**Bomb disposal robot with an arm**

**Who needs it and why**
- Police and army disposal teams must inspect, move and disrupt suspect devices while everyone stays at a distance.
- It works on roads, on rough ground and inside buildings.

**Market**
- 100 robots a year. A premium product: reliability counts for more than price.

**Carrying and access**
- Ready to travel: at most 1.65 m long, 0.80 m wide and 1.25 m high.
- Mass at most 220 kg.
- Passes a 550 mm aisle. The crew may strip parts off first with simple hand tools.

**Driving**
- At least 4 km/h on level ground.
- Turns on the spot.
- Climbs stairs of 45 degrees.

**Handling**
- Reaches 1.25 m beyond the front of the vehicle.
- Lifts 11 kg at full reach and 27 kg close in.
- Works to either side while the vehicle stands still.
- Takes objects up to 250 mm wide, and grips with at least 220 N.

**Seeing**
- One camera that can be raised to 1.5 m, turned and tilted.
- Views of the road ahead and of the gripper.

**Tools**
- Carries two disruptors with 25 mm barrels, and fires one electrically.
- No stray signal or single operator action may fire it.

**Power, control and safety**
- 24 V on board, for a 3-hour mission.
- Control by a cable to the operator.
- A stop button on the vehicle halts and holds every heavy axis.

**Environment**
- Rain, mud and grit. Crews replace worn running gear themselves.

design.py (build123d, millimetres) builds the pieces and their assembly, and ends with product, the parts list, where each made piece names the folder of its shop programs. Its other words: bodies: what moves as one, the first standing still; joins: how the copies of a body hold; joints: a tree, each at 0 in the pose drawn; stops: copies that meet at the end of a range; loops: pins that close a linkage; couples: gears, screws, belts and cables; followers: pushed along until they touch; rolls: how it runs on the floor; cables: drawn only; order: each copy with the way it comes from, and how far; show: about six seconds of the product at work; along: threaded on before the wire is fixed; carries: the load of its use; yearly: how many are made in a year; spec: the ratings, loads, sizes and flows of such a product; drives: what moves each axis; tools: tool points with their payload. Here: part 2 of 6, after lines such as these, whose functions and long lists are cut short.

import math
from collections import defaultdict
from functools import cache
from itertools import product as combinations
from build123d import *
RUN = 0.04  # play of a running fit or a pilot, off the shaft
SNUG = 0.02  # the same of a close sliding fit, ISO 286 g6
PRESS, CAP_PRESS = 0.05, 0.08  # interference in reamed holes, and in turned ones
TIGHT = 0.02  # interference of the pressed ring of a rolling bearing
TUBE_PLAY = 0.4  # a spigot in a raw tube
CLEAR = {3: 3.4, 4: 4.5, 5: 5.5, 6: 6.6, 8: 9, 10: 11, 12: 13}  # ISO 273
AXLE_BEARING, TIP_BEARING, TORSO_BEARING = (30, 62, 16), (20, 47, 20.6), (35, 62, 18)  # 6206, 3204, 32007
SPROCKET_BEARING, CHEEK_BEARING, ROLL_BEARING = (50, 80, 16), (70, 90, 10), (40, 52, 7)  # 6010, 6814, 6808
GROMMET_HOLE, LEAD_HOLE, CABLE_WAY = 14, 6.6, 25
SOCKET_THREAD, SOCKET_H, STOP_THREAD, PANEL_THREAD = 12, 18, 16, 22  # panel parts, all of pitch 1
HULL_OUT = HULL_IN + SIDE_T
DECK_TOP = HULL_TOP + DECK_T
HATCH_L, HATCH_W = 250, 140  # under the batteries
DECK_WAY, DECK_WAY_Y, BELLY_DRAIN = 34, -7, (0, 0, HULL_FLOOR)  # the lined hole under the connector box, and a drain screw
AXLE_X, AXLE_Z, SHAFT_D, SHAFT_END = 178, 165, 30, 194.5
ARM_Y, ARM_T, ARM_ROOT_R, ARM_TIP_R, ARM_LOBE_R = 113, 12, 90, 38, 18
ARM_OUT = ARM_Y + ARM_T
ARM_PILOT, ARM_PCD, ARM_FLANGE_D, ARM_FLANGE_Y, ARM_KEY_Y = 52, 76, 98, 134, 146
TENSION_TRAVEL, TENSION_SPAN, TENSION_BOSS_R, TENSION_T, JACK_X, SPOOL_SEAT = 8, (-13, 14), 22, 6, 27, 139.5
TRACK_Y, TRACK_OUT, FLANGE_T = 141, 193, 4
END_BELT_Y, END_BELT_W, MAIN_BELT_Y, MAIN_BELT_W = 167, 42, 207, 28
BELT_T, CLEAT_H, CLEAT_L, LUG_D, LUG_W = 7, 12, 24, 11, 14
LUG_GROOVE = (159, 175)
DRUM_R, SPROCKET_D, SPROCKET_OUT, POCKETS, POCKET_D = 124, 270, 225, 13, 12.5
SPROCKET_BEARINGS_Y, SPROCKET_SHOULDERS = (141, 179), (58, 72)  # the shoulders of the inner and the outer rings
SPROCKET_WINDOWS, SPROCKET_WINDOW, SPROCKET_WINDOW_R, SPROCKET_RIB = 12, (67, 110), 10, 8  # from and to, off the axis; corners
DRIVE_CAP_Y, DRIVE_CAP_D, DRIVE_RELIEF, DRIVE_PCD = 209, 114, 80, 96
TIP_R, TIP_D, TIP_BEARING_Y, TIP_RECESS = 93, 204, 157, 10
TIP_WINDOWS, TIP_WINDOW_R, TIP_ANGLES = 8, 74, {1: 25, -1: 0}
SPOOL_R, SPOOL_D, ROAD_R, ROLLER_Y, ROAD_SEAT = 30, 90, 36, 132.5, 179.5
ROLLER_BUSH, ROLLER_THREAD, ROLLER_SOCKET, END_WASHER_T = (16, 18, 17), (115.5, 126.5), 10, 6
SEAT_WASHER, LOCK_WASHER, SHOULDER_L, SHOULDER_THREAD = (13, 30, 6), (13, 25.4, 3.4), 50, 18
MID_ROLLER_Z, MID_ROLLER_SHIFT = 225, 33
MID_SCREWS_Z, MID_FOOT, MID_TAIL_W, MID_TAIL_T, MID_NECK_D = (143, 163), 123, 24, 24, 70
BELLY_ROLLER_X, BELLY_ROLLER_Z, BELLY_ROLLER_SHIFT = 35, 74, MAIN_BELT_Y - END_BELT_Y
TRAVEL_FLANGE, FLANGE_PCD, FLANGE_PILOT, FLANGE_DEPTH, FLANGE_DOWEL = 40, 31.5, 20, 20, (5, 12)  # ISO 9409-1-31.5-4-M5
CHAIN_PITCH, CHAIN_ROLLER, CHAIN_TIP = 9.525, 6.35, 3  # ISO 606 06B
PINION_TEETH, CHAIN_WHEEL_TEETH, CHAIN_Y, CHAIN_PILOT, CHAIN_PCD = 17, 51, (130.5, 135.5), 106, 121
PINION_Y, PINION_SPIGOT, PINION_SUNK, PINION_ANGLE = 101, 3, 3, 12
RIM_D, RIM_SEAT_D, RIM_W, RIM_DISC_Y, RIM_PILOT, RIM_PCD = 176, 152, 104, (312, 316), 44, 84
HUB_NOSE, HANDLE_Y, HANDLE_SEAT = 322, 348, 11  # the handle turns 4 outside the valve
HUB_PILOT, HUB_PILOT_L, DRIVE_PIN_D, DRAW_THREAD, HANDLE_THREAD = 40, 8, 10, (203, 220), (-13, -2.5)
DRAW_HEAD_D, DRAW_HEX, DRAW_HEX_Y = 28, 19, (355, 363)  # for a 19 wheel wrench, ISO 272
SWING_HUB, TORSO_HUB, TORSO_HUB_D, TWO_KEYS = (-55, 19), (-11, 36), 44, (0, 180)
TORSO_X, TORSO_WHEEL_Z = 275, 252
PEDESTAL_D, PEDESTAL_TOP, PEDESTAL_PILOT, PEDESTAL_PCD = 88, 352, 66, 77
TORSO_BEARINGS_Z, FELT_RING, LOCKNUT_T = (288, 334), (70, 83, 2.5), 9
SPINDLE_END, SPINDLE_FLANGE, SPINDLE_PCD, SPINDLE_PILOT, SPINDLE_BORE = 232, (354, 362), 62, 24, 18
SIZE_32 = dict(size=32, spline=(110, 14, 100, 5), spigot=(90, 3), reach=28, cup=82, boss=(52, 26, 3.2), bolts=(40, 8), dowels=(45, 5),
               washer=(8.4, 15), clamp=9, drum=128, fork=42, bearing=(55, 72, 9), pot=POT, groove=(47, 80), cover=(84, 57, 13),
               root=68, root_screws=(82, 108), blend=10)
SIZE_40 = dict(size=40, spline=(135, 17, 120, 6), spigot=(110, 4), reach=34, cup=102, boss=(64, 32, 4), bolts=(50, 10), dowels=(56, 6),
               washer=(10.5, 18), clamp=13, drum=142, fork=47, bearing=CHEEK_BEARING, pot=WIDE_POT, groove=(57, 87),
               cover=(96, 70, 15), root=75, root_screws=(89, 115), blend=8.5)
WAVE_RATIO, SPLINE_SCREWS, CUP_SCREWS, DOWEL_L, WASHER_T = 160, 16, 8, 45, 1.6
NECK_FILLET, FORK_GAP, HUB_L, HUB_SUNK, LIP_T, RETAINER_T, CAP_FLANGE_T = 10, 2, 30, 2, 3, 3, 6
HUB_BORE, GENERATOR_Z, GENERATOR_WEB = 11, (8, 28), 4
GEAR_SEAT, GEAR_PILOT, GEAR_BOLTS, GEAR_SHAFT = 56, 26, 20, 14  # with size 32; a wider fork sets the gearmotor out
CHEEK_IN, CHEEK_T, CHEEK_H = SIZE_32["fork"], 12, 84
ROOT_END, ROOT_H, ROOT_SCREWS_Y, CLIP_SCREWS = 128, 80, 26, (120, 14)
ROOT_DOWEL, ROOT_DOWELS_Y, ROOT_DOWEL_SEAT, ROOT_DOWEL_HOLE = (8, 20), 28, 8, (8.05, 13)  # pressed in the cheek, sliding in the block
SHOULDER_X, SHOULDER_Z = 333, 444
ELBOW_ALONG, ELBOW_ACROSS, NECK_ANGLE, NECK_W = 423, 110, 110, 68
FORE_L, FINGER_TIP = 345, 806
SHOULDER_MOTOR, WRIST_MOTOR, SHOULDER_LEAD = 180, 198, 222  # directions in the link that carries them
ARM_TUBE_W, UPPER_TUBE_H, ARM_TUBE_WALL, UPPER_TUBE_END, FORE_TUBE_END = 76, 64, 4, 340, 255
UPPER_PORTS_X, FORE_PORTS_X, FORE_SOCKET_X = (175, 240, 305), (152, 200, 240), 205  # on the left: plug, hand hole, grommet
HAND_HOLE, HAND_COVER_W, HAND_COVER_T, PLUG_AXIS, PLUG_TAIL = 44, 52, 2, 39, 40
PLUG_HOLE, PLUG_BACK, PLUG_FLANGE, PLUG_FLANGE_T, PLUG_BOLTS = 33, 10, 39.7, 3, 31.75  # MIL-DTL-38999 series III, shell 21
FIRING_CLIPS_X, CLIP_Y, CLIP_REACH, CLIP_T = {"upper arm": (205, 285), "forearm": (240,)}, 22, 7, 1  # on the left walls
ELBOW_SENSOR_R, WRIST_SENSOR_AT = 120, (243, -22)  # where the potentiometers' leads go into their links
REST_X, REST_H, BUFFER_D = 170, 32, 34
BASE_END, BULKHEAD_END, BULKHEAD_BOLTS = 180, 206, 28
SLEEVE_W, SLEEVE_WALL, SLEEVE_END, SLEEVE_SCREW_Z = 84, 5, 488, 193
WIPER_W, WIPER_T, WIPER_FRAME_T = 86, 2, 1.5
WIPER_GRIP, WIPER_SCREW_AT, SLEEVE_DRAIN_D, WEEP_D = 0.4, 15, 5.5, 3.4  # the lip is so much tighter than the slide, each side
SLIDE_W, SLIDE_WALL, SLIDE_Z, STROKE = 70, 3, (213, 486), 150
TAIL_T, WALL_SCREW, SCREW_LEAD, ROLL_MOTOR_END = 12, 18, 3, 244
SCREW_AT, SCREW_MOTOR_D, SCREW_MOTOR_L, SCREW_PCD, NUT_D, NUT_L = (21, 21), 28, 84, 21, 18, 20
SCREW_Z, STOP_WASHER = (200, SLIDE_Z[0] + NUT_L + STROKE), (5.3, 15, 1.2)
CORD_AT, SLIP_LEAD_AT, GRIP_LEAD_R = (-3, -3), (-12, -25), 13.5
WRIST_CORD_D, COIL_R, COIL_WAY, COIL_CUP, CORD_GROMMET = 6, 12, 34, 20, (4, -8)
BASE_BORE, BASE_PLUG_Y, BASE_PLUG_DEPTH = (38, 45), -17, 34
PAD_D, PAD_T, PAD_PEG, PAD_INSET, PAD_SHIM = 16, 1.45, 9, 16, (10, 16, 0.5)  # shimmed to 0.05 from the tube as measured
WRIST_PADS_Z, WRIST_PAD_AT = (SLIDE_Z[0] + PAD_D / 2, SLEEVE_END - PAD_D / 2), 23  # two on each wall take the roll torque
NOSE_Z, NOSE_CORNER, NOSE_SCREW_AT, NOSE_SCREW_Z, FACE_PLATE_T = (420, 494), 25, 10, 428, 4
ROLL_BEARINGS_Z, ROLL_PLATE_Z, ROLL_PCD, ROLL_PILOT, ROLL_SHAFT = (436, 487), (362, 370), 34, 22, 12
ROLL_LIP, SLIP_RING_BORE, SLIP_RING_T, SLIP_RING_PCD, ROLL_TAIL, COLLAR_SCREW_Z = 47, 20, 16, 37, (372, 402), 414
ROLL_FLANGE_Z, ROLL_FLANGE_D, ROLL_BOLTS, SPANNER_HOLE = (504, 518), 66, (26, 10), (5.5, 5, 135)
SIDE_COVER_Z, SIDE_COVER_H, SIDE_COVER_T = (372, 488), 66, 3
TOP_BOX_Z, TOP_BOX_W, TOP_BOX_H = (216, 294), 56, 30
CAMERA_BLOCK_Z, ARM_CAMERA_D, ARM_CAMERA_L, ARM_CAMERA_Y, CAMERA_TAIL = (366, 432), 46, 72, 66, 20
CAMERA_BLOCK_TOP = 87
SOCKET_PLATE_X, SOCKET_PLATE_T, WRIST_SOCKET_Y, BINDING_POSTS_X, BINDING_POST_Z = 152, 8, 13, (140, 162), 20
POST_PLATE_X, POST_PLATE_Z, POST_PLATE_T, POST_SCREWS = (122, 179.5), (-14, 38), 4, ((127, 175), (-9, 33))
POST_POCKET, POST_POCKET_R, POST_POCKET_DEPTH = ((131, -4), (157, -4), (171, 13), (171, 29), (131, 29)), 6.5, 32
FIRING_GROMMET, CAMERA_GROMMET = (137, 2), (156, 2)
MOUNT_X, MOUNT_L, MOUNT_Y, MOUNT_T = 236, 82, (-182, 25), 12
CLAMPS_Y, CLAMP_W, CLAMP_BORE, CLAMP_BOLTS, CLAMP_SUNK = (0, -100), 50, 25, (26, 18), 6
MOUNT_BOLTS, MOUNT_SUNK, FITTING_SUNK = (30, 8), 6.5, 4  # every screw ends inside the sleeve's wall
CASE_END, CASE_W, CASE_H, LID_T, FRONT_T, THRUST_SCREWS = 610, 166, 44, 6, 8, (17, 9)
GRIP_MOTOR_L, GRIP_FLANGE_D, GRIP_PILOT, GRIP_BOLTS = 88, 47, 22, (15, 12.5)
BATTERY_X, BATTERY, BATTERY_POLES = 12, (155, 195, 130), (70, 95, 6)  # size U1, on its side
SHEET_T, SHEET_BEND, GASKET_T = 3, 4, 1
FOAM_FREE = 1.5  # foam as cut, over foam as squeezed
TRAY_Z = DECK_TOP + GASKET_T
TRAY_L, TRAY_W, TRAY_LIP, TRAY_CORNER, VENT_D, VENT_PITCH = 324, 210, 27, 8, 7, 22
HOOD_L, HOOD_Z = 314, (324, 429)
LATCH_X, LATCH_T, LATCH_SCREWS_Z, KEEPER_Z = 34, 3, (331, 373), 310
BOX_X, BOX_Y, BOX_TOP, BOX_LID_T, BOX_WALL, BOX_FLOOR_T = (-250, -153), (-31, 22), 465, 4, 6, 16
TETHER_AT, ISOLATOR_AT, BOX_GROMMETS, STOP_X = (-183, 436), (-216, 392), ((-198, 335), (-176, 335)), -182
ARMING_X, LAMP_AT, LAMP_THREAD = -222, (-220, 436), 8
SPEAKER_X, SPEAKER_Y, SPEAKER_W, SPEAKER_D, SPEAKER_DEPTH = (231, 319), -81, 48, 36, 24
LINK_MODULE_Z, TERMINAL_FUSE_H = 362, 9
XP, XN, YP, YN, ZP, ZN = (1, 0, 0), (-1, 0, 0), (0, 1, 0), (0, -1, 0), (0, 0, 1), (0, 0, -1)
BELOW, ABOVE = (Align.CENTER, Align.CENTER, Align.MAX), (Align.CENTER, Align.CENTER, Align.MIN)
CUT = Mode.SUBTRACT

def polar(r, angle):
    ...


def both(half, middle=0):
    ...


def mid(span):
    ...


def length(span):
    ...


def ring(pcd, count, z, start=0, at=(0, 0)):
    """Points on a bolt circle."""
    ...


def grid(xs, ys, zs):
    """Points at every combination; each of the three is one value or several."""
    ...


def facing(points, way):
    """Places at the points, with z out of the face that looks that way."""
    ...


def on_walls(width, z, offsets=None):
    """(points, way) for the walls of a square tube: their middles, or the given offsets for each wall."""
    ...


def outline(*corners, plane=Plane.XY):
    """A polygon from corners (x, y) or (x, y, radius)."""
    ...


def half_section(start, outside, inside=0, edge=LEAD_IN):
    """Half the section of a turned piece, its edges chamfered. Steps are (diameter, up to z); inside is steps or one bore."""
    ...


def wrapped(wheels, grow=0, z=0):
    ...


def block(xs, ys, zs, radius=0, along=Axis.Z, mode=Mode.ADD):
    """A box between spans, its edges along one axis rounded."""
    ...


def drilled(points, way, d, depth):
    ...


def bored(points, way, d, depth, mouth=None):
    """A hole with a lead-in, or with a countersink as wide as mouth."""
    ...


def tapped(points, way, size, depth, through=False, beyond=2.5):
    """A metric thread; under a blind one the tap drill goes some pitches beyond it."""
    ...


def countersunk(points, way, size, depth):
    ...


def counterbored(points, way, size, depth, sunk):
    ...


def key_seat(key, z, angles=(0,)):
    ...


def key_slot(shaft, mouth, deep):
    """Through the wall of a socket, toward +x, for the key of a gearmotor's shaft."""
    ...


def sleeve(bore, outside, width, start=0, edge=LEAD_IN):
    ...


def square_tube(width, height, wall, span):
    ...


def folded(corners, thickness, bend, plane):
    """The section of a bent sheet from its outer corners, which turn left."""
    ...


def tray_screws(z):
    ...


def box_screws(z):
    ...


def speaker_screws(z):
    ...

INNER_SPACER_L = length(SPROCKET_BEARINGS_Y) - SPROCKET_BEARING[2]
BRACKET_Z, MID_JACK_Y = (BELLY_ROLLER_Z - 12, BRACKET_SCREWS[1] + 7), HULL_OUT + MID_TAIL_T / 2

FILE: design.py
def make_mid_block():
    """A screw draws it down to tension the main belt; its clamp screws lie inside the belt's loop, below the roller. y is height."""
    face, top, tail = SPOOL_SEAT + MID_ROLLER_SHIFT, MID_ROLLER_Z + 22, MID_TAIL_W / 2
    edge = (tail, MID_FOOT, 4), (tail, MID_SCREWS_Z[1], 20), (18, MID_SCREWS_Z[1] + 20, 20), (18, top, 4)
    with BuildPart() as tensioner:
        extrude(outline(*edge, *((-x, z, radius) for x, z, radius in edge[::-1]), plane=Plane.XY.offset(HULL_OUT)), MID_TAIL_T)
        block(both(18), both(22, MID_ROLLER_Z), (HULL_OUT, face), 4)
        with BuildSketch(Plane.XY.offset(HULL_OUT)):
            with Locations(*grid(0, MID_SCREWS_Z, 0)):
                SlotCenterToCenter(TENSION_TRAVEL, 8.5, rotation=90)
        extrude(amount=MID_TAIL_T, mode=CUT)
        bored([(0, MID_ROLLER_Z, face)], ZP, ROLLER_BUSH[0], ROLLER_SOCKET)
        tapped([(0, MID_ROLLER_Z, face - ROLLER_SOCKET)], ZP, 10, 18)
        tapped([(0, MID_FOOT, MID_JACK_Y)], YN, 6, MID_SCREWS_Z[0] - MID_FOOT, through=True)
    return tensioner.part


# ======== Sprockets, tip wheels, rollers and wheel hubs

def make_sprocket():
    """Drives the end belt and the main belt by their lugs; a pocket lies on +x."""
    seat, parting = 2 * DRUM_R, TRACK_OUT - FLANGE_T
    half = math.radians(180 / SPROCKET_WINDOWS)
    low, high = ([(x, way * (x * math.tan(half) - SPROCKET_RIB / 2 / math.cos(half)), SPROCKET_WINDOW_R) for x in SPROCKET_WINDOW]
                 for way in (-1, 1))
    window = outline(*low, *high[::-1], plane=Plane.XY.offset(TRACK_Y))
    with BuildPart() as sprocket:
        revolve(half_section(CHAIN_Y[1] - 2,
                             [(CHAIN_PILOT - 0.2, CHAIN_Y[1]), (CHAIN_PCD + 11, TRACK_Y), (SPROCKET_D, TRACK_Y + FLANGE_T), (seat, parting),
                                              (SPROCKET_D, parting + 3), (seat, SPROCKET_OUT - 3), (SPROCKET_D, SPROCKET_OUT)],
                             [(ARM_FLANGE_D + 3, 137), (SPROCKET_SHOULDERS[1], TRACK_Y), (SPROCKET_BEARING[1] - TIGHT, DRIVE_CAP_Y),
                              (DRIVE_CAP_D + 1, SPROCKET_OUT)]))
        drilled(ring(seat, POCKETS, SPROCKET_OUT), ZP, POCKET_D, SPROCKET_OUT - TRACK_Y)
        for k in range(SPROCKET_WINDOWS):
            extrude(Rot(0, 0, 360 * k / SPROCKET_WINDOWS) * window, SPROCKET_OUT - TRACK_Y, mode=CUT)
        tapped(ring(DRIVE_PCD, 6, DRIVE_CAP_Y, 30), ZP, 6, 16)
        tapped(ring(CHAIN_PCD, 6, CHAIN_Y[1]), ZN, 5, 13)
    return sprocket.part


def make_inner_spacer():
    return sleeve(SHAFT_D + 0.2, 38, INNER_SPACER_L)


def make_sprocket_spacer():
    return sleeve(SPROCKET_BEARING[0] + 0.2, SPROCKET_SHOULDERS[0], INNER_SPACER_L)


def make_outer_spacer():
    return sleeve(SPROCKET_SHOULDERS[1], SPROCKET_BEARING[1] - 0.2, INNER_SPACER_L)


def end_washer(d):
    with BuildPart() as washer:
        revolve(half_section(0, [(d, END_WASHER_T)]))
        countersunk([(0, 0, END_WASHER_T)], ZP, 8, END_WASHER_T)
    return washer.part


def make_end_washer():
    return end_washer(40)


def make_hub_washer():
    return end_washer(SPROCKET_SHOULDERS[0])


CAP_THREAD = DRAW_THREAD[0], SPROCKET_OUT - HUB_PILOT_L - 1


def make_drive_cap():
    """Shuts the sprocket's bearings in, and takes the wheel's drive pins and draw bolt. Its face is relieved, so that the hub bears far out."""
    thick = SPROCKET_OUT - DRIVE_CAP_Y
    with BuildPart() as cap:
        revolve(half_section(SPROCKET_BEARINGS_Y[1] + SPROCKET_BEARING[2],
                             [(SPROCKET_BEARING[1] - 2 * RUN, DRIVE_CAP_Y), (DRIVE_CAP_D, SPROCKET_OUT)],
                             [(SPROCKET_SHOULDERS[1], CAP_THREAD[0]), (12, CAP_THREAD[1]), (HUB_PILOT, SPROCKET_OUT - 1),
                              (DRIVE_RELIEF, SPROCKET_OUT)]))
        countersunk(ring(DRIVE_PCD, 6, SPROCKET_OUT, 30), ZP, 6, thick)
        bored(ring(DRIVE_PCD, 3, SPROCKET_OUT), ZP, DRIVE_PIN_D + 0.2, thick)
    return cap.part


def chain_radius(teeth):
    return CHAIN_PITCH / 2 / math.sin(math.pi / teeth)


def chain_teeth(teeth):
    """The outline of a chain wheel, at the chain's inner face."""
    radius, seat, flare = chain_radius(teeth), CHAIN_ROLLER / 2 + 0.075, 22
    across, along = polar(seat, flare)
    mouth = across + 6 * math.tan(math.radians(flare))
    with BuildSketch(Plane.XY.offset(CHAIN_Y[0]), mode=Mode.PRIVATE) as sketch:
        Circle(radius + CHAIN_TIP)
        with PolarLocations(radius, teeth):
            Circle(seat, mode=CUT)
            Polygon((-along, -across), (6 - along, -mouth), (6 - along, mouth), (-along, across), align=None, mode=CUT)
    return sketch.sketch


def make_chain_wheel():
    with BuildPart() as wheel:
        extrude(chain_teeth(CHAIN_WHEEL_TEETH), length(CHAIN_Y))
        drilled([(0, 0, CHAIN_Y[0])], ZN, CHAIN_PILOT, length(CHAIN_Y))
        countersunk(ring(CHAIN_PCD, 6, CHAIN_Y[0]), ZN, 5, length(CHAIN_Y))
    return wheel.part


def flange_screws(z):
    return ring(FLANGE_PCD, 4, z, 45)


def make_chain_pinion():
    """Screwed and dowelled to the gearmotor's output flange; its neck passes the hull's side."""
    with BuildPart() as pinion:
        extrude(chain_teeth(PINION_TEETH), length(CHAIN_Y))
        revolve(half_section(PINION_Y - PINION_SPIGOT, [(FLANGE_PILOT - SNUG, PINION_Y), (TRAVEL_FLANGE, CHAIN_Y[1])]))
        counterbored(flange_screws(CHAIN_Y[1]), ZP, 5, CHAIN_Y[1] - PINION_Y, PINION_SUNK)
        drilled(ring(FLANGE_PCD, 1, PINION_Y), ZN, FLANGE_DOWEL[0], FLANGE_DOWEL[1] / 2 + 2)
    return pinion.part


def make_tip_wheel():
    with BuildPart() as wheel:
        revolve(half_section(TRACK_Y, [(TIP_D, TRACK_Y + FLANGE_T), (2 * TIP_R, LUG_GROOVE[0]),
                                       (2 * TIP_R - LUG_D - 3, LUG_GROOVE[1]),
                                       (2 * TIP_R, TRACK_OUT - FLANGE_T), (TIP_D, TRACK_OUT)],
                             [(38, TIP_BEARING_Y), (TIP_BEARING[1] - TIGHT, TRACK_OUT)]))
        with BuildSketch(Plane.XY.offset(TRACK_Y), Plane.XY.offset(TRACK_OUT - TIP_RECESS)):
            Circle(TIP_R - 4)
            Circle(29, mode=CUT)
        extrude(amount=TIP_RECESS, mode=CUT)
        with BuildSketch(Plane.XY.offset(TRACK_Y)):
            with PolarLocations(TIP_WINDOW_R, TIP_WINDOWS):
                RectangleRounded(15, 23, 5.2)
        extrude(amount=TRACK_OUT - TRACK_Y, mode=CUT)
    return wheel.part


def make_tip_axle():
    ends = ARM_Y + 0.5, TIP_BEARING_Y + TIP_BEARING[2] - 0.6
    with BuildPart() as axle:
        revolve(half_section(ends[0], [(TIP_BEARING[0] - RUN, ARM_OUT), (36, TIP_BEARING_Y - 3), (27, TIP_BEARING_Y),
                                       (TIP_BEARING[0], ends[1])]))
        tapped([(0, 0, ends[0])], ZN, 8, 17)
        tapped([(0, 0, ends[1])], ZP, 8, 17)
    return axle.part


def make_hub_cap():
    """Seats on the bearing; the gap under its rim takes a lever."""
    with BuildPart() as cap:
        revolve(half_section(TIP_BEARING_Y + TIP_BEARING[2], [(TIP_BEARING[1] + CAP_PRESS, TRACK_OUT + 1.5), (52, TRACK_OUT + 7)],
                             [(40, TRACK_OUT), (0, TRACK_OUT + 7)]))
    return cap.part


def make_hold_down_roller():
    with BuildPart() as roller:
        revolve(half_section(TRACK_Y, [(SPOOL_D, TRACK_Y + FLANGE_T), (2 * SPOOL_R, TRACK_OUT - FLANGE_T), (SPOOL_D, TRACK_OUT)],
                             ROLLER_BUSH[1]))
    return roller.part


def make_middle_roller():
    """Holds the main belt down. Its inner flange is a low neck, which the end belts' cleats pass by 8 or more."""
    neck = MAIN_BELT_Y - MAIN_BELT_W / 2 - 1 - MID_ROLLER_SHIFT
    with BuildPart() as roller:
        revolve(half_section(TRACK_Y, [(MID_NECK_D, neck), (2 * SPOOL_R, TRACK_OUT - FLANGE_T), (SPOOL_D, TRACK_OUT)], ROLLER_BUSH[1]))
    return roller.part


def make_roller_bolt():
    """Its shank stands in a socket, so that the thread's neck is not bent."""
    head = TRACK_OUT + 1.5
    with BuildPart() as bolt:
        revolve(half_section(ROLLER_THREAD[0], [(10, ROLLER_THREAD[1]), (7.8, SPOOL_SEAT - ROLLER_SOCKET),
                                                (ROLLER_BUSH[0] - RUN, head), (35, head + 5)]))
        with Locations(*grid(both(21), 0, head)):
            Box(10, 40, 5, align=ABOVE, mode=CUT)  # flats for a 32 spanner
    return bolt.part


def road_roller(radius, tread):
    face = TRACK_OUT - FLANGE_T
    with BuildPart() as roller:
        revolve(half_section(ROLLER_Y, [(26, tread), (2 * radius, LUG_GROOVE[0]), (2 * radius - LUG_D - 5, LUG_GROOVE[1]),
                                        (2 * radius, face)],
                             [(ROLLER_BUSH[1], ROAD_SEAT), (26, face)]))
    return roller.part


def make_road_roller():
    return road_roller(ROAD_R, TRACK_Y + FLANGE_T)


def make_belly_roller():
    """Its tread begins outside the path of the end belt's cleats."""
    return road_roller(BELLY_ROLLER_Z - AXLE_Z + DRUM_R, TRACK_OUT - 1 - BELLY_ROLLER_SHIFT)


def make_release_hub():
    """Stays on the wheel; three pins drive it, and one bolt draws it onto the sprocket."""
    flange = 12
    with BuildPart() as hub:
        revolve(half_section(SPROCKET_OUT - HUB_PILOT_L,
                             [(HUB_PILOT - 0.1, SPROCKET_OUT), (DRIVE_CAP_D, SPROCKET_OUT + flange), (60, RIM_DISC_Y[0] - flange),
                                                (104, RIM_DISC_Y[0]), (RIM_PILOT - 0.2, HUB_NOSE - LOCK_WASHER[2])], CLEAR[12]))
        bored(ring(DRIVE_PCD, 3, SPROCKET_OUT), ZN, DRIVE_PIN_D, flange)
        tapped(ring(RIM_PCD, 4, RIM_DISC_Y[0], 45), ZP, 8, flange, through=True)
    return hub.part


def make_draw_bolt():
    """Spun in by its handle, and drawn to 50 N m by its hexagon. That gives 20 kN, and keeps the hub's face shut up to 425 N m;
    a skid turn with the arm forward asks 230."""
    with BuildPart() as bolt:
        revolve(half_section(DRAW_THREAD[0],
                             [(12, DRAW_THREAD[1]), (9.4, DRAW_THREAD[1] + 4), (12.6, HUB_NOSE), (DRAW_HEAD_D, DRAW_HEX_Y[0])]))
        with BuildSketch(Plane.XY.offset(DRAW_HEX_Y[0])):
            RegularPolygon(DRAW_HEX / 2, 6, major_radius=False, rotation=30)
        extrude(amount=length(DRAW_HEX_Y))
        block((HANDLE_SEAT, DRAW_HEAD_D), both(DRAW_HEAD_D / 2), (HUB_NOSE, DRAW_HEX_Y[0]), mode=CUT)
        tapped([(HANDLE_SEAT, 0, HANDLE_Y)], XP, 8, 15)
    return bolt.part


def make_release_handle():
    with BuildPart() as handle:
        revolve(half_section(HANDLE_THREAD[0], [(8, HANDLE_THREAD[1]), (6.2, 0), (13, 11), (21, 52)]))
    return handle.part


# ======== Deck fittings

def tray_corners(span):
    return (-span / 2, TRAY_Z + TRAY_LIP), (-span / 2, TRAY_Z), (span / 2, TRAY_Z), (span / 2, TRAY_Z + TRAY_LIP)


def make_battery_tray():
    """Also the hatch's cover. A row of holes in each long lip airs the batteries."""
    vents = tuple(x for k in range(-6, 7) if (x := BATTERY_X + k * VENT_PITCH) != LATCH_X)
    with BuildPart() as tray:
        for plane, span, run in ((Plane.XZ, TRAY_L, TRAY_W), (Plane.YZ, TRAY_W, TRAY_L)):
            extrude(Pos(BATTERY_X, 0) * folded(tray_corners(span), SHEET_T, SHEET_BEND, plane), run / 2 - TRAY_CORNER, both=True)
        countersunk(tray_screws(TRAY_Z + SHEET_T), ZP, 4, SHEET_T)
        for side in (-1, 1):
            tapped([(LATCH_X, side * TRAY_W / 2, KEEPER_Z)], (0, side, 0), 3, SHEET_T, through=True)
            drilled(grid(vents, side * TRAY_W / 2, KEEPER_Z), (0, side, 0), VENT_D, SHEET_T)
    return tray.part


def make_hatch_gasket():
    with BuildPart() as gasket:
        with BuildSketch(Plane((BATTERY_X, 0, DECK_TOP))):
            RectangleRounded(HATCH_L + 48, HATCH_W + 48, 8)
            RectangleRounded(HATCH_L, HATCH_W, 15, mode=CUT)
        extrude(amount=FOAM_FREE * GASKET_T)
        drilled(tray_screws(DECK_TOP), ZN, 5.5, FOAM_FREE * GASKET_T)
    return gasket.part


HOOD_CORNERS = ((TRAY_W / 2, HOOD_Z[0]), (TRAY_W / 2, HOOD_Z[1]), (-TRAY_W / 2, HOOD_Z[1]), (-TRAY_W / 2, HOOD_Z[0]))


def make_battery_cover():
    right, left = both(TRAY_W / 2)
    with BuildPart() as cover:
        extrude(folded(HOOD_CORNERS, SHEET_T, SHEET_BEND, Plane.YZ.offset(BATTERY_X)), HOOD_L / 2, both=True)
        tapped(grid(LATCH_X, left, LATCH_SCREWS_Z), YP, 3, SHEET_T, through=True)
        tapped(grid(LATCH_X, right, LATCH_SCREWS_Z), YN, 3, SHEET_T, through=True)
    return cover.part


def make_battery_pad():
    """Under the cover; the latches press it onto the batteries."""
    with BuildPart() as pad:
        with BuildSketch():
            RectangleRounded(280, 60, 5)
        extrude(amount=FOAM_FREE * (HOOD_Z[1] - TRAY_Z - 2 * SHEET_T - BATTERY[2]))
    return pad.part


def lid_screws(y):
    return grid((BOX_X[0] + 5, BOX_X[1] - 5), y, (DECK_TOP + 8, BOX_TOP - 5))


def make_connector_box():
    with BuildPart() as box:
        block(BOX_X, BOX_Y, (DECK_TOP, BOX_TOP), 3, Axis.Y)
        block((BOX_X[0] + BOX_WALL, BOX_X[1] - BOX_WALL), (BOX_Y[0], BOX_Y[1] - BOX_WALL),
              (DECK_TOP + BOX_FLOOR_T, BOX_TOP - BOX_WALL), 12, Axis.Y, CUT)
        tapped(lid_screws(BOX_Y[0]), YN, 3, 8)
        tapped(box_screws(DECK_TOP), ZN, 5, 10)
        tapped(grid(both(30, mid(BOX_X)), BOX_Y[1], LINK_MODULE_Z), YP, 4, BOX_WALL, through=True)
        drilled([(mid(BOX_X), DECK_WAY_Y, DECK_TOP)], ZN, DECK_WAY, BOX_FLOOR_T)
        tapped(grid((STOP_X, ARMING_X), mid(BOX_Y), BOX_TOP), ZP, STOP_THREAD, BOX_WALL, through=True)
    return box.part


def make_connector_lid():
    face = BOX_Y[0] - BOX_LID_T
    with BuildPart() as lid:
        block(BOX_X, (face, BOX_Y[0]), (DECK_TOP + 2, BOX_TOP), 3, Axis.Y)
        drilled(lid_screws(face), YN, CLEAR[3], BOX_LID_T)
        tapped([(x, face, z) for x, z in (TETHER_AT, ISOLATOR_AT)], YN, PANEL_THREAD, BOX_LID_T, through=True)
        tapped([(LAMP_AT[0], face, LAMP_AT[1])], YN, LAMP_THREAD, BOX_LID_T, through=True)
        drilled([(x, face, z) for x, z in BOX_GROMMETS], YN, GROMMET_HOLE, BOX_LID_T)
    return lid.part


SPEAKER_CLIP = (SPEAKER_X[0] + 8, SPEAKER_Y - SPEAKER_W / 2, DECK_TOP + 8)  # the screw that the battery lead is tied to


def make_speaker_housing():
    axis = DECK_TOP + SPEAKER_W / 2
    with BuildPart() as housing:
        block(SPEAKER_X, both(SPEAKER_W / 2, SPEAKER_Y), both(SPEAKER_W / 2, axis), 3)
        bored([(SPEAKER_X[1], SPEAKER_Y, axis)], XP, SPEAKER_D, SPEAKER_DEPTH)
        drilled([(SPEAKER_X[0], SPEAKER_Y, axis)], XN, GROMMET_HOLE, length(SPEAKER_X))
        counterbored(speaker_screws(DECK_TOP + SPEAKER_W), ZP, 4, SPEAKER_W, 8)
        tapped([SPEAKER_CLIP], YN, 4, 11.5)
    return housing.part


# ======== Torso

def make_pedestal():
    seat = TORSO_BEARING[1] - TIGHT
    with BuildPart() as pedestal:
        revolve(half_section(DECK_TOP - 3, [(PEDESTAL_PILOT - RUN, DECK_TOP), (PEDESTAL_D, PEDESTAL_TOP)],
                             [(seat, TORSO_BEARINGS_Z[0] + TORSO_BEARING[2]), (55, TORSO_BEARINGS_Z[1]), (seat, PEDESTAL_TOP)]))
        tapped(ring(PEDESTAL_PCD, 8, DECK_TOP, 22.5), ZN, 6, 15)
    return pedestal.part


def make_felt_ring():
    """Greased, and squeezed by a fifth under the spindle's flange; keeps rain out of the bearings."""
    return sleeve(*FELT_RING, edge=0)


def make_torso_spindle():
    """Hollow for the arm's harness; the M30 x 1.5 locknut at its foot sets the taper roller bearings."""
    with BuildPart() as spindle:
        revolve(half_section(SPINDLE_END, [(SHAFT_D, SPINDLE_END + 10), (27.6, SPINDLE_END + 13),
                                           (SHAFT_D, TORSO_BEARINGS_Z[0] + 1), (TORSO_BEARING[0] + TIGHT, PEDESTAL_TOP),
                                           (41, SPINDLE_FLANGE[0]), (84, SPINDLE_FLANGE[1]),
                                           (SPINDLE_PILOT - RUN, SPINDLE_FLANGE[1] + 4)], SPINDLE_BORE))
        key_seat("Torso key", TORSO_WHEEL_Z + mid(TORSO_HUB))
        countersunk(ring(SPINDLE_PCD, 6, SPINDLE_FLANGE[0], 90), ZN, 8, length(SPINDLE_FLANGE))
    return spindle.part


# ======== Pitch joints and links

def drum_face(gear):
    return gear["fork"] - FORK_GAP


def cup_z(gear):
    return HUB_L - gear["fork"]


def spline_z(gear):
    seat = cup_z(gear) + gear["reach"]
    return seat, seat + gear["spline"][1]


def hub_bearing_z(gear):
    lip = LIP_T - drum_face(gear)
    return lip, lip + gear["bearing"][2]


def spline_screws(gear, z, start=0):
    return ring(gear["spline"][2], SPLINE_SCREWS, z, start)


def cup_screws(gear, z):
    return ring(gear["bolts"][0], CUP_SCREWS, z)


def cup_dowels(gear, z):
    return ring(gear["dowels"][0], 2, z, 180 / CUP_SCREWS)


def cup_holes(gear, z, depth):
    """For the screws and the two dowels that join cheek, hub and flexspline; the dowels' holes are reamed together."""
    drilled(cup_screws(gear, z), ZN, gear["bolts"][1] + 0.5, depth)
    drilled(cup_dowels(gear, z), ZN, gear["dowels"][1], depth)


def drum(gear, neck, motor_angle, lead_way):
    """The housing of a pitch joint on its neck. All seats are bored from the motor's side."""
    top, radius, (_, outside, width) = drum_face(gear), gear["drum"] / 2, gear["bearing"]
    seat, floor = spline_z(gear)[0], hub_bearing_z(gear)[1]
    with BuildPart() as housing:
        with BuildSketch() as side:
            Circle(radius)
            add(neck)
            fillet([v for v in side.edges().filter_by(GeomType.LINE).vertices() if abs(math.hypot(v.X, v.Y) - radius) < 0.01],
                   gear["blend"])
        extrude(amount=top, both=True)
        bored([(0, 0, top)], ZP, gear["spline"][0], top - seat)
        drilled([(0, 0, top)], ZP, gear["spigot"][0] + 0.5, top - floor)
        bored([(0, 0, floor)], ZP, outside - TIGHT, width)
        drilled([(0, 0, top)], ZP, outside - 2 * LIP_T, 2 * top)
        tapped(spline_screws(gear, seat, motor_angle), ZP, gear["spline"][3], 14)
        tapped(ring(gear["pot"][2], 4, -top, lead_way + 45), ZN, 3, top + floor, through=True)
        with BuildSketch(Plane.XY.offset(-top).rotated((0, 0, lead_way))):
            with Locations((mid(gear["groove"]), 0)):
                SlotCenterToCenter(length(gear["groove"]), 7)
        extrude(amount=8, mode=CUT)
        drilled([(*polar(gear["groove"][0], lead_way), -top)], ZN, 9, 26)  # potted round the sensor's lead; the silicone is left out
    return housing.part


def make_shoulder_housing():
    axis, foot = TORSO_X - SHOULDER_X, SPINDLE_FLANGE[1] - SHOULDER_Z
    with BuildPart() as housing:
        add(drum(SIZE_40, outline((-122, foot, 2), (-14, foot, 2), (-14, -32), (-48, -32), (-122, -58, 4)), SHOULDER_MOTOR,
                 SHOULDER_LEAD))
        with BuildSketch():
            with Locations((axis, foot + 21)):
                SlotOverall(30, SPINDLE_BORE, rotation=90)
        extrude(amount=drum_face(SIZE_40), both=True, mode=CUT)
        bored([(axis, foot, 0)], YN, SPINDLE_PILOT, 18)
        tapped([(axis + x, foot, z) for x, z, _ in ring(SPINDLE_PCD, 6, 0)], YN, 8, 15)
    return housing.part


def neck_edge(offset, y):
    """The point at height y on a line beside the elbow neck's middle; a positive offset is the outside of the bend."""
    along, up = polar(1, NECK_ANGLE)
    return (offset + along * y) / up, y


NECK_BACK = (*polar(1, NECK_ANGLE - 90), 0)
NECK_GROMMET = (*neck_edge(NECK_W / 2, ELBOW_ACROSS + 10), 0)
ELBOW_SENSOR_GROMMET = (*polar(ELBOW_SENSOR_R, NECK_ANGLE), -drum_face(SIZE_32))

def make_elbow_housing():
    """Its neck sets the elbow off the beam, so that the forearm folds flat."""
    half, stub = NECK_W / 2, UPPER_TUBE_END - ELBOW_ALONG
    inner, outer = both(half, ELBOW_ACROSS)
    with BuildPart() as housing:
        add(drum(SIZE_32, outline(neck_edge(half, 0), (*neck_edge(half, outer), 16), (stub, outer), (stub, inner),
                                  (*neck_edge(-half, inner), NECK_FILLET), neck_edge(-half, 0)),
                 NECK_ANGLE, NECK_ANGLE))
        drilled([(stub, ELBOW_ACROSS, 0)], XN, CABLE_WAY, 47)
        with Locations(*facing([(stub + 47, ELBOW_ACROSS, 0)], XP)):
            Cone(CABLE_WAY / 2, 0, 7.5, align=ABOVE, mode=CUT)
        drilled([NECK_GROMMET], NECK_BACK, GROMMET_HOLE, 40)
        drilled([ELBOW_SENSOR_GROMMET], ZN, LEAD_HOLE, drum_face(SIZE_32))
    return housing.part


def make_wrist_housing():
    end, (low, high) = FORE_TUBE_END - FORE_L, both(ROOT_H / 2)
    return drum(SIZE_32, outline((end, low), (0, low), (0, high), (end, high)), WRIST_MOTOR, 180)


def gear_bolts(z):
    return grid(both(GEAR_BOLTS), both(GEAR_BOLTS), z)


def make_drum_cap(gear):
    """Clamps the circular spline, and carries the right cheek's bearing and the gearmotor. Its rim is turned to the drum's bore as measured."""
    face, (outside, _, _, screw), seat = spline_z(gear)[1], gear["spline"], GEAR_SEAT + gear["fork"] - CHEEK_IN
    groove = both(1, face + CAP_FLANGE_T / 2)
    with BuildPart() as cap:
        revolve(half_section(face, [(outside - SNUG, groove[0]), (outside - 2.4, groove[1]), (outside - SNUG, face + CAP_FLANGE_T),
                                    (76, gear["fork"]), (CHEEK_BEARING[0], seat)], GEAR_PILOT, 0.3))
        drilled(spline_screws(gear, face), ZN, CLEAR[screw], CAP_FLANGE_T)
        tapped(gear_bolts(seat), ZP, 5, 15)
    return cap.part


def make_output_hub(gear):
    start, face, (_, bore, thick) = -gear["fork"] - HUB_SUNK, cup_z(gear), gear["boss"]
    with BuildPart() as hub:
        revolve(half_section(start, [(gear["bearing"][0], hub_bearing_z(gear)[1]), (gear["pot"][0], face),
                                     (bore - SNUG, face + thick + 3)], HUB_BORE))
        cup_holes(gear, start, face - start)
    return hub.part


def make_clamp_ring(gear):
    """The nut of the screws that hold the flexspline, inside its cup."""
    outside, bore, thick = gear["boss"]
    face = cup_z(gear) + thick
    with BuildPart() as clamp:
        add(sleeve(bore + 0.1, outside, gear["clamp"], face))
        tapped(cup_screws(gear, face), ZN, gear["bolts"][1], gear["clamp"], through=True)
    return clamp.part


def make_hub_spacer(gear):
    return sleeve(gear["bearing"][0] + 0.2, gear["pot"][0], FORK_GAP + LIP_T, -gear["fork"])


def make_bearing_retainer(gear):
    with BuildPart() as retainer:
        with BuildSketch():
            Circle(gear["spigot"][0] / 2 - 0.5)
            Circle(gear["bearing"][1] / 2 - LIP_T, mode=CUT)
        extrude(amount=RETAINER_T)
        drilled(ring(gear["pot"][2], 4, RETAINER_T), ZP, CLEAR[3], RETAINER_T)
    return retainer.part


def root_screws(gear, z):
    return grid(gear["root_screws"], both(ROOT_SCREWS_Y), z)


def root_dowels(gear):
    """In blind holes between the drive cheek and the root block, whose screws alone slip at 247 N m.
    The shoulder's peak of 700 N m, with no help from friction, asks 12.5 kN of each and presses its holes with 210 MPa."""
    return grid(mid(gear["root_screws"]), both(ROOT_DOWELS_Y), -gear["fork"])


def cover_screws(gear, z):
    return ring(mid(gear["cover"]), 3, z)


def cheek(gear, side):
    """One plate of a link's fork; side 1 lies toward the motor."""
    waist, radius = 30, gear["drum"] / 2
    flare = math.sqrt((radius + waist) ** 2 - (CHEEK_H / 2 + waist) ** 2) + 22
    low, high = ([(flare, way * (CHEEK_H / 2 + waist), -waist), (ROOT_END - 4, way * (CHEEK_H / 2 - 4), 4)] for way in (-1, 1))
    with BuildPart() as plate:
        extrude(wrapped([(0, 0, radius), *low, *high[::-1]], z=side * (gear["fork"] + CHEEK_T / 2)), CHEEK_T / 2, both=True)
        countersunk(root_screws(gear, side * (gear["fork"] + CHEEK_T)), (0, 0, side), 8, CHEEK_T)
    return plate.part


def make_bearing_cheek(gear):
    with BuildPart() as plate:
        add(cheek(gear, 1))
        bored([(0, 0, gear["fork"])], ZN, CHEEK_BEARING[1] - TIGHT, CHEEK_BEARING[2])
        drilled([(0, 0, gear["fork"])], ZN, CHEEK_BEARING[1] - 2 * LIP_T, CHEEK_T)
    return plate.part


def make_drive_cheek(gear):
    face = -gear["fork"] - CHEEK_T
    with BuildPart() as plate:
        add(cheek(gear, -1))
        bored([(0, 0, -gear["fork"])], ZP, gear["bearing"][0] + 0.1, HUB_SUNK)
        cup_holes(gear, face, CHEEK_T)
        bored(root_dowels(gear), ZP, ROOT_DOWEL[0], ROOT_DOWEL_SEAT)
        drilled([(0, 0, face)], ZN, HUB_BORE, CHEEK_T)  # the way to the wave generator's screw
        tapped(cover_screws(gear, face), ZN, 4, CHEEK_T, through=True)
    return plate.part


def make_joint_cover(gear):
    outside, inside, high = gear["cover"]
    with BuildPart() as cover:
        revolve(half_section(0, [(outside, high)], [(inside, high - 3), (0, high)], 1))
        countersunk(cover_screws(gear, high), ZP, 4, high)
    return cover.part


def root(gear, end, height):
    """The block between a link's cheeks."""
    with BuildPart() as piece:
        block((gear["root"], end), both(height / 2), both(gear["fork"]))
        tapped(root_screws(gear, gear["fork"]), ZP, 8, 15)
        tapped(root_screws(gear, -gear["fork"]), ZN, 8, 15)
        bored(root_dowels(gear), ZN, *ROOT_DOWEL_HOLE)
    return piece.part


def clip_screws(side):
    """On a root block's top and underside; a tool's lead is tied to the saddles that they hold."""
    return grid(CLIP_SCREWS[0], side * ROOT_H / 2, both(CLIP_SCREWS[1]))


def make_root_block(gear):
    with BuildPart() as piece:
        add(root(gear, ROOT_END, ROOT_H))
        block((gear["root"] + 10, ROOT_END), both(17), both(32), 10, Axis.X, CUT)
        for side in (-1, 1):
            tapped(clip_screws(side), (0, side, 0), 5, 9.5)
    return piece.part


def hand_cover_screws(x, z):
    return grid(x, both(HAND_COVER_W / 2 - 5), both(HAND_COVER_W / 2 - 5, z))


def plug_screws(z):
    """About a link socket's axis."""
    return grid(both(PLUG_BOLTS / 2), both(PLUG_BOLTS / 2), z)


def arm_tube(height, end, ports, clips):
    """z along the link, x to the left. The harness is put in and spliced through the hand hole."""
    wall, (plug, hand, grommet) = ARM_TUBE_W / 2, ports
    with BuildPart() as tube:
        add(square_tube(ARM_TUBE_W, height, ARM_TUBE_WALL, (ROOT_END, end)))
        drilled([(wall, 0, plug)], XP, PLUG_HOLE, ARM_TUBE_WALL)
        drilled([(wall, 0, hand)], XP, HAND_HOLE, ARM_TUBE_WALL)
        tapped([(wall, y, plug + z) for y, z, _ in plug_screws(0)] + hand_cover_screws(wall, hand) + grid(wall, CLIP_Y, clips), XP, 3,
               ARM_TUBE_WALL, through=True)
        drilled([(wall, 0, grommet)], XP, GROMMET_HOLE, ARM_TUBE_WALL)
    return tube.part


def make_upper_arm_tube():
    return arm_tube(UPPER_TUBE_H, UPPER_TUBE_END, UPPER_PORTS_X, FIRING_CLIPS_X["upper arm"])


def make_forearm_tube():
    with BuildPart() as tube:
        add(arm_tube(ARM_TUBE_W, FORE_TUBE_END, FORE_PORTS_X, FIRING_CLIPS_X["forearm"]))
        drilled([(-ARM_TUBE_W / 2, 0, FORE_SOCKET_X)], XN, GROMMET_HOLE, ARM_TUBE_WALL)
        drilled([(ARM_TUBE_W / 2, *WRIST_SENSOR_AT[::-1])], XP, LEAD_HOLE, ARM_TUBE_WALL)
    return tube.part


def make_hand_cover():
    with BuildPart() as cover:
        block((0, HAND_COVER_T), both(HAND_COVER_W / 2), both(HAND_COVER_W / 2), 5, Axis.X)
        drilled(hand_cover_screws(HAND_COVER_T, 0), XP, CLEAR[3], HAND_COVER_T)
    return cover.part


def make_rest_post():
    """Carries the buffer on which the folded forearm lies."""
    with BuildPart() as post:
        revolve(half_section(0, [(54, 5), (24, REST_H)]))
        tapped([(0, 0, REST_H)], ZP, 8, 15)
    return post.part


# ======== Wrist

SLEEVE_SCREWS = {XP: (-WALL_SCREW,), YP: (-WALL_SCREW,), XN: both(WALL_SCREW), YN: both(WALL_SCREW)}  # clear of the lead screw's corner
WRIST_PADS = dict.fromkeys((XP, XN, YP, YN), both(WRIST_PAD_AT))
NOSE_SCREWS = dict.fromkeys((XP, XN), both(NOSE_SCREW_AT))
SLEEVE_FIT, SLIDE_FIT = SLEEVE_W - 2 * SLEEVE_WALL - TUBE_PLAY, SLIDE_W - 2 * SLIDE_WALL - TUBE_PLAY


def socket_plate_screws(z):
    return grid(both(15, SOCKET_PLATE_X), both(33), z)


def post_plate_screws(y):
    return grid(POST_SCREWS[0], y, POST_SCREWS[1])


def post_plate_grommets(y):
    return [(x, y, z) for x, z in (FIRING_GROMMET, CAMERA_GROMMET)]


def make_wrist_base():
    """The pocket in its top leaves 3 of air round the binding posts' nuts and lugs; a weep hole lets condensed water out."""
    top, (bore, depth) = SLEEVE_W / 2, BASE_BORE
    with BuildPart() as base:
        add(root(SIZE_32, BASE_END, SLEEVE_W))
        drilled([(BASE_END, 0, 0)], XP, bore, depth)
        drilled([(BASE_END, SCREW_AT[1], -SCREW_AT[0])], XP, SCREW_MOTOR_D + 2, BASE_END + SCREW_MOTOR_L + 2 - SCREW_Z[0])
        tapped([(BASE_END, y, z) for y, z, _ in ring(2 * BULKHEAD_BOLTS, 4, 0)], XP, 6, 11)
        with Locations((SOCKET_PLATE_X, BASE_PLUG_Y)):
            drilled([(0, 0, -CHEEK_IN)], ZN, PLUG_HOLE, BASE_PLUG_DEPTH)
            tapped(plug_screws(-CHEEK_IN), ZN, 3, 6)
        drilled([(SOCKET_PLATE_X, WRIST_SOCKET_Y, CHEEK_IN)], ZP, 9, CHEEK_IN)
        tapped(socket_plate_screws(CHEEK_IN), ZP, 3, 9)
        extrude(outline(*((*at, POST_POCKET_R) for at in POST_POCKET), plane=Plane.XZ.offset(-top)), POST_POCKET_DEPTH, mode=CUT)
        tapped(post_plate_screws(top), YP, 3, 7)
        drilled([(SOCKET_PLATE_X, -top, BASE_PLUG_DEPTH - CHEEK_IN - WEEP_D)], YN, WEEP_D, top + BASE_PLUG_Y)
    return base.part


def make_terminal_plate():
    """Insulates the binding posts from each other and from the arm."""
    top = SLEEVE_W / 2 + POST_PLATE_T
    with BuildPart() as plate:
        block(POST_PLATE_X, (SLEEVE_W / 2, top), POST_PLATE_Z, 4, Axis.Y)
        drilled(grid(BINDING_POSTS_X, top, BINDING_POST_Z), YP, CLEAR[6], POST_PLATE_T)
        drilled(post_plate_grommets(top), YP, GROMMET_HOLE, POST_PLATE_T)
        drilled(post_plate_screws(top), YP, CLEAR[3], POST_PLATE_T)
    return plate.part


def make_socket_plate():
    face = CHEEK_IN + SOCKET_PLATE_T
    with BuildPart() as plate:
        block(both(22, SOCKET_PLATE_X), both(40), (CHEEK_IN, face), 3)
        countersunk(socket_plate_screws(face), ZP, 3, SOCKET_PLATE_T)
        tapped([(SOCKET_PLATE_X, WRIST_SOCKET_Y, face)], ZP, SOCKET_THREAD, SOCKET_PLATE_T, through=True)
    return plate.part


def make_bulkhead():
    """Shuts the wrist base off from the sleeve. The coiled cord starts in its cup, through a grommet in the cup's floor."""
    thick = BULKHEAD_END - BASE_END
    with BuildPart() as bulkhead:
        block(both(SLEEVE_FIT / 2), both(SLEEVE_FIT / 2), (BASE_END, BULKHEAD_END), 2)
        drilled([(*SCREW_AT, BASE_END)], ZN, SCREW_MOTOR_D + 0.2, SCREW_Z[0] - BASE_END)
        drilled([(*SCREW_AT, BULKHEAD_END)], ZP, 13, thick)
        drilled(ring(SCREW_PCD, 4, BULKHEAD_END, 45, SCREW_AT), ZP, CLEAR[3], thick)
        bored([(*CORD_AT, BULKHEAD_END)], ZP, COIL_WAY, COIL_CUP)
        drilled([(*CORD_GROMMET, BASE_END)], ZN, GROMMET_HOLE, thick)
        drilled(ring(2 * BULKHEAD_BOLTS, 4, BULKHEAD_END), ZP, CLEAR[6], thick)
        for points, way in on_walls(SLEEVE_FIT, SLEEVE_SCREW_Z, SLEEVE_SCREWS):
            tapped(points, way, 6, 9)
    return bulkhead.part


def side_cover_screws(x):
    return grid(x, both(SIDE_COVER_H / 2 - 6), (SIDE_COVER_Z[0] + 16, SIDE_COVER_Z[1] - 16))


def top_box_screws(y):
    return grid(both(TOP_BOX_W / 2 - 6), y, (TOP_BOX_Z[0] + 6, TOP_BOX_Z[1] - 6))


def camera_block_screws(y):
    return grid(both(17), y, mid(CAMERA_BLOCK_Z))


def clamp_screws(y, z):
    return grid(both(CLAMP_BOLTS[0], MOUNT_X), both(CLAMP_BOLTS[1], y), z)


def mount_screws(z):
    """Between the tracks of the slide's pads."""
    return grid((MOUNT_X, *both(MOUNT_BOLTS[0], MOUNT_X)), both(MOUNT_BOLTS[1]), z)


def wiper_screws(z):
    """In the ends of the sleeve's walls."""
    wall, along = both((SLEEVE_W - SLEEVE_WALL) / 2), both(WIPER_SCREW_AT)
    return grid(wall, along, z) + grid(along, wall, z)


def make_wrist_sleeve():
    """What passes the wiper leaves by a drain hole in its underside, before the bulkhead."""
    half = SLEEVE_W / 2
    with BuildPart() as tube:
        add(square_tube(SLEEVE_W, SLEEVE_W, SLEEVE_WALL, (BASE_END, SLEEVE_END)))
        for points, way in on_walls(SLEEVE_W, SLEEVE_SCREW_Z, SLEEVE_SCREWS):
            countersunk(points, way, 6, SLEEVE_WALL)
        for points, way in on_walls(SLEEVE_W, WRIST_PADS_Z[1], WRIST_PADS):
            drilled(points, way, PAD_PEG, SLEEVE_WALL)
        for points, way in on_walls(SLEEVE_W, NOSE_SCREW_Z, NOSE_SCREWS):
            drilled(points, way, 11, SLEEVE_WALL)  # the way to the roll cartridge's screws
            tapped(side_cover_screws(way[0] * half), way, 3, SLEEVE_WALL, through=True)
        tapped(top_box_screws(half) + camera_block_screws(half), YP, 4, SLEEVE_WALL, through=True)
        tapped([(-half, y, x) for x, y, _ in mount_screws(0)], XN, 6, SLEEVE_WALL, through=True)
        tapped(wiper_screws(SLEEVE_END), ZP, 3, 5.5)
        drilled([(0, -half, BULKHEAD_END + SLEEVE_DRAIN_D / 2)], YN, SLEEVE_DRAIN_D, SLEEVE_WALL)
    return tube.part


def wiper_ring(gap, thick):
    """A flat ring on the sleeve's mouth, so far from the slide."""
    with BuildPart() as piece:
        with BuildSketch():
            RectangleRounded(WIPER_W, WIPER_W, SLEEVE_WALL + 1)
            RectangleRounded(SLIDE_W + 2 * gap, SLIDE_W + 2 * gap, SLIDE_WALL + gap, mode=CUT)
        extrude(amount=thick)
        drilled(wiper_screws(thick), ZP, CLEAR[3], thick)
    return piece.part


def make_wiper():
    """Its lip keeps rain and grit out of the sleeve."""
    return wiper_ring(-WIPER_GRIP, WIPER_T)


def make_wiper_frame():
    return wiper_ring(1, WIPER_FRAME_T)


def make_side_cover():
    with BuildPart() as cover:
        block((0, SIDE_COVER_T), both(SIDE_COVER_H / 2), SIDE_COVER_Z, 3, Axis.X)
        countersunk(side_cover_screws(SIDE_COVER_T), XP, 3, SIDE_COVER_T)
    return cover.part


def make_slide_tube():
    with BuildPart() as tube:
        add(square_tube(SLIDE_W, SLIDE_W, SLIDE_WALL, SLIDE_Z))
        for points, way in on_walls(SLIDE_W, SLIDE_Z[0] + TAIL_T / 2) + on_walls(SLIDE_W, NOSE_SCREW_Z, NOSE_SCREWS):
            countersunk(points, way, 4, SLIDE_WALL)
        for points, way in on_walls(SLIDE_W, WRIST_PADS_Z[0], WRIST_PADS):
            drilled(points, way, PAD_PEG, SLIDE_WALL)
    return tube.part


def make_slide_pad():
    with BuildPart() as pad:
        revolve(half_section(-2.8, [(PAD_PEG + 2 * RUN, PAD_SHIM[2]), (PAD_D, PAD_SHIM[2] + PAD_T)], edge=0.2))
    return pad.part


def make_tail_plate():
    face = SLIDE_Z[0]
    with BuildPart() as plate:
        block(both(SLIDE_FIT / 2), both(SLIDE_FIT / 2), (face, face + TAIL_T), 2)
        drilled([(*SCREW_AT, face)], ZN, NUT_D, TAIL_T)  # M18 x 1 for the lead screw's nut
        bored([(*CORD_AT, face)], ZN, COIL_WAY, TAIL_T)
        bored([(*CORD_AT, face + TAIL_T)], ZP, COIL_WAY, TAIL_T)
        for points, way in on_walls(SLIDE_FIT, face + TAIL_T / 2):
            tapped(points, way, 4, 8)
    return plate.part


def pillars(z):
    """Three corners; the lead screw has the fourth."""
    return grid(both(NOSE_CORNER), both(NOSE_CORNER), z)[:3]


def make_nose_block():
    with BuildPart() as nose:
        block(both(SLIDE_FIT / 2), both(SLIDE_FIT / 2), NOSE_Z, 2)
        block(both(SLIDE_W / 2), both(SLIDE_W / 2), (SLIDE_Z[1], NOSE_Z[1]), 3)
        bored([(0, 0, NOSE_Z[1])], ZP, ROLL_BEARING[1], NOSE_Z[1] - ROLL_BEARINGS_Z[0])
        drilled([(0, 0, NOSE_Z[1])], ZP, ROLL_LIP, length(NOSE_Z))
        tapped(grid(both(NOSE_CORNER), both(NOSE_CORNER), NOSE_Z[1]), ZP, 4, 10)
        tapped(pillars(NOSE_Z[0]), ZN, 4, 14)
        for points, way in on_walls(SLIDE_FIT, NOSE_SCREW_Z, NOSE_SCREWS):
            tapped(points, way, 4, 8, beyond=1.5)
    return nose.part


def make_face_plate():
    with BuildPart() as plate:
        with BuildSketch():
            RectangleRounded(SLIDE_W + 8, SLIDE_W + 8, 5)
            Circle(ROLL_LIP / 2, mode=CUT)
        extrude(amount=FACE_PLATE_T)
        countersunk(grid(both(NOSE_CORNER), both(NOSE_CORNER), FACE_PLATE_T), ZP, 4, FACE_PLATE_T)
    return plate.part


def make_roll_spacer():
    return sleeve(ROLL_LIP, ROLL_BEARING[1] - 0.2, length(ROLL_BEARINGS_Z) - ROLL_BEARING[2])


def roll_bolts(z):
    return grid(both(ROLL_BOLTS[0]), both(ROLL_BOLTS[1]), z)


def make_roll_spindle():
    """The grip motor lies inside it; its tail carries the slip ring and takes the roll motor's shaft."""
    tail, shoulder, face = *ROLL_TAIL, ROLL_FLANGE_Z[1]
    with BuildPart() as spindle:
        revolve(half_section(tail, [(SLIP_RING_BORE, shoulder), (ROLL_BEARING[0] + TIGHT, NOSE_Z[1]), (44, ROLL_FLANGE_Z[0]),
                                    (ROLL_FLANGE_D, face)],
                             [(ROLL_SHAFT, shoulder), (0, NOSE_Z[0]), (33, face - 3.2), (GRIP_FLANGE_D + 0.1, face)]))
        drilled(roll_bolts(face), ZP, CLEAR[5], length(ROLL_FLANGE_Z))
        d, depth, angle = SPANNER_HOLE  # a hook spanner holds it while the gripper is screwed on
        drilled(ring(ROLL_FLANGE_D, 1, mid(ROLL_FLANGE_Z), angle), (*polar(1, angle), 0), d, depth)
        drilled([(0, -GRIP_LEAD_R, shoulder)], ZN, 4.5, NOSE_Z[0] - shoulder)
        key_slot(ROLL_SHAFT, tail, length(ROLL_TAIL) - 3)
    return spindle.part


def make_spindle_collar():
    with BuildPart() as collar:
        revolve(half_section(COLLAR_SCREW_Z - 5, [(52, NOSE_Z[0] - 1), (44, ROLL_BEARINGS_Z[0])], ROLL_BEARING[0] + 0.1))
        tapped([(26, 0, COLLAR_SCREW_Z)], XP, 5, 10, through=True)
        tapped([(0, 26, COLLAR_SCREW_Z)], YP, 5, 10, through=True)
    return collar.part


def make_roll_motor_plate():
    face, thick = ROLL_PLATE_Z[1], length(ROLL_PLATE_Z)
    with BuildPart() as plate:
        block(both(SLIDE_FIT / 2 - 0.5), both(SLIDE_FIT / 2 - 0.5), ROLL_PLATE_Z, 3)
        drilled([(0, 0, face)], ZP, ROLL_PILOT, thick)
        drilled([(*SCREW_AT, face)], ZP, STOP_WASHER[1] + 1, thick)
        drilled([(*SLIP_LEAD_AT, face)], ZP, LEAD_HOLE, thick)
        drilled(pillars(face), ZP, CLEAR[4], thick)
        countersunk(ring(ROLL_PCD, 4, face), ZP, 4, thick)
        tapped(ring(SLIP_RING_PCD, 2, face, 135), ZP, 3, thick, through=True)
    return plate.part


def make_top_box():
    """Covers the joint of the arm camera's lead."""
    floor = SLEEVE_W / 2
    with BuildPart() as box:
        block(both(TOP_BOX_W / 2), (floor, floor + TOP_BOX_H), TOP_BOX_Z, 3, Axis.Y)
        block(both(TOP_BOX_W / 2 - 12), (floor, floor + TOP_BOX_H - 3), (TOP_BOX_Z[0] + 6, TOP_BOX_Z[1] - 6), 6.5, Axis.Y, CUT)
        counterbored(top_box_screws(floor + TOP_BOX_H), YP, 4, TOP_BOX_H, FITTING_SUNK)
        tapped([(0, floor + TOP_BOX_H / 2, TOP_BOX_Z[0])], ZN, SOCKET_THREAD, 6, through=True)
        tapped([(0, floor + TOP_BOX_H / 2, TOP_BOX_Z[1])], ZP, SOCKET_THREAD, 6, through=True)
    return box.part


SIGHT_SOCKET = (0, (SLEEVE_W + TOP_BOX_H) / 2, CAMERA_BLOCK_Z[0])


def make_camera_block():
    floor, top = SLEEVE_W / 2, CAMERA_BLOCK_TOP
    with BuildPart() as holder:
        extrude(outline((floor, CAMERA_BLOCK_Z[0], 3), (top, CAMERA_BLOCK_Z[0], 20), (top, CAMERA_BLOCK_Z[1]),
                        (floor, CAMERA_BLOCK_Z[1]), plane=Plane.YZ), 24, both=True)
        bored([(0, ARM_CAMERA_Y, CAMERA_BLOCK_Z[1])], ZP, CAMERA_TAIL, 24)
        drilled([(-24, ARM_CAMERA_Y, CAMERA_BLOCK_Z[1] - 18)], XN, 9, 24)
        tapped([SIGHT_SOCKET], ZN, SOCKET_THREAD, 8, through=True)
        drilled([SIGHT_SOCKET], ZN, SOCKET_THREAD - 1, 12)
        drilled([SIGHT_SOCKET], ZN, 9, length(CAMERA_BLOCK_Z) - 22)
        tapped([(0, top, CAMERA_BLOCK_Z[1] - 7)], YP, 5, top - ARM_CAMERA_Y, through=True)
        counterbored(camera_block_screws(top), YP, 4, top - floor, FITTING_SUNK)
    return holder.part


def make_tool_mount():
    """Hangs from the wrist's right side, and carries two tool clamps."""
    face = SLEEVE_W / 2 + MOUNT_T
    with BuildPart() as mount:
        block(both(MOUNT_L / 2, MOUNT_X), MOUNT_Y, (SLEEVE_W / 2, face + 8), 3)
        block(both(MOUNT_L / 2, MOUNT_X), (MOUNT_Y[0] + 22, MOUNT_Y[1]), (face, face + 8), mode=CUT)
        counterbored(mount_screws(face), ZP, 6, MOUNT_T, MOUNT_SUNK)
        for y in CLAMPS_Y:
            tapped(clamp_screws(y, face), ZP, 5, MOUNT_T, through=True)
        tapped([(MOUNT_X, mid(CLAMPS_Y), face)], ZP, 8, MOUNT_T, through=True)
    return mount.part


def make_tool_clamp():
    with BuildPart() as clamp:
        block(both(MOUNT_L / 2, MOUNT_X), both(CLAMP_W / 2), (0, CLAMP_W), 3)
        bored([(MOUNT_X + MOUNT_L / 2, 0, CLAMP_W / 2)], XP, CLAMP_BORE, MOUNT_L)
        counterbored(clamp_screws(0, CLAMP_W), ZP, 5, CLAMP_W, CLAMP_SUNK)
        tapped([(MOUNT_X, 0, CLAMP_W)], ZP, 8, CLAMP_W / 2, through=True)
    return clamp.part


# ======== Gripper

CASE_TOP = CASE_H / 2 - LID_T


def pair(at, z):
    return grid(at[0], both(at[1]), z)


def case_lid_screws(z):
    return pair((ROLL_FLANGE_Z[1] + 6, 50), z) + pair((CASE_END - 5, 25), z) + pair((CASE_END - 14, CASE_W / 2 - 5), z)


def front_screws(x):
    return grid(x, both(CASE_W / 2 - 12), both(11))


def thrust_screws(x):
    """Beside the worm's bore; they take its thrust, 2.1 kN at the grip's limit."""
    return grid(x, both(THRUST_SCREWS[0]), both(THRUST_SCREWS[1]))
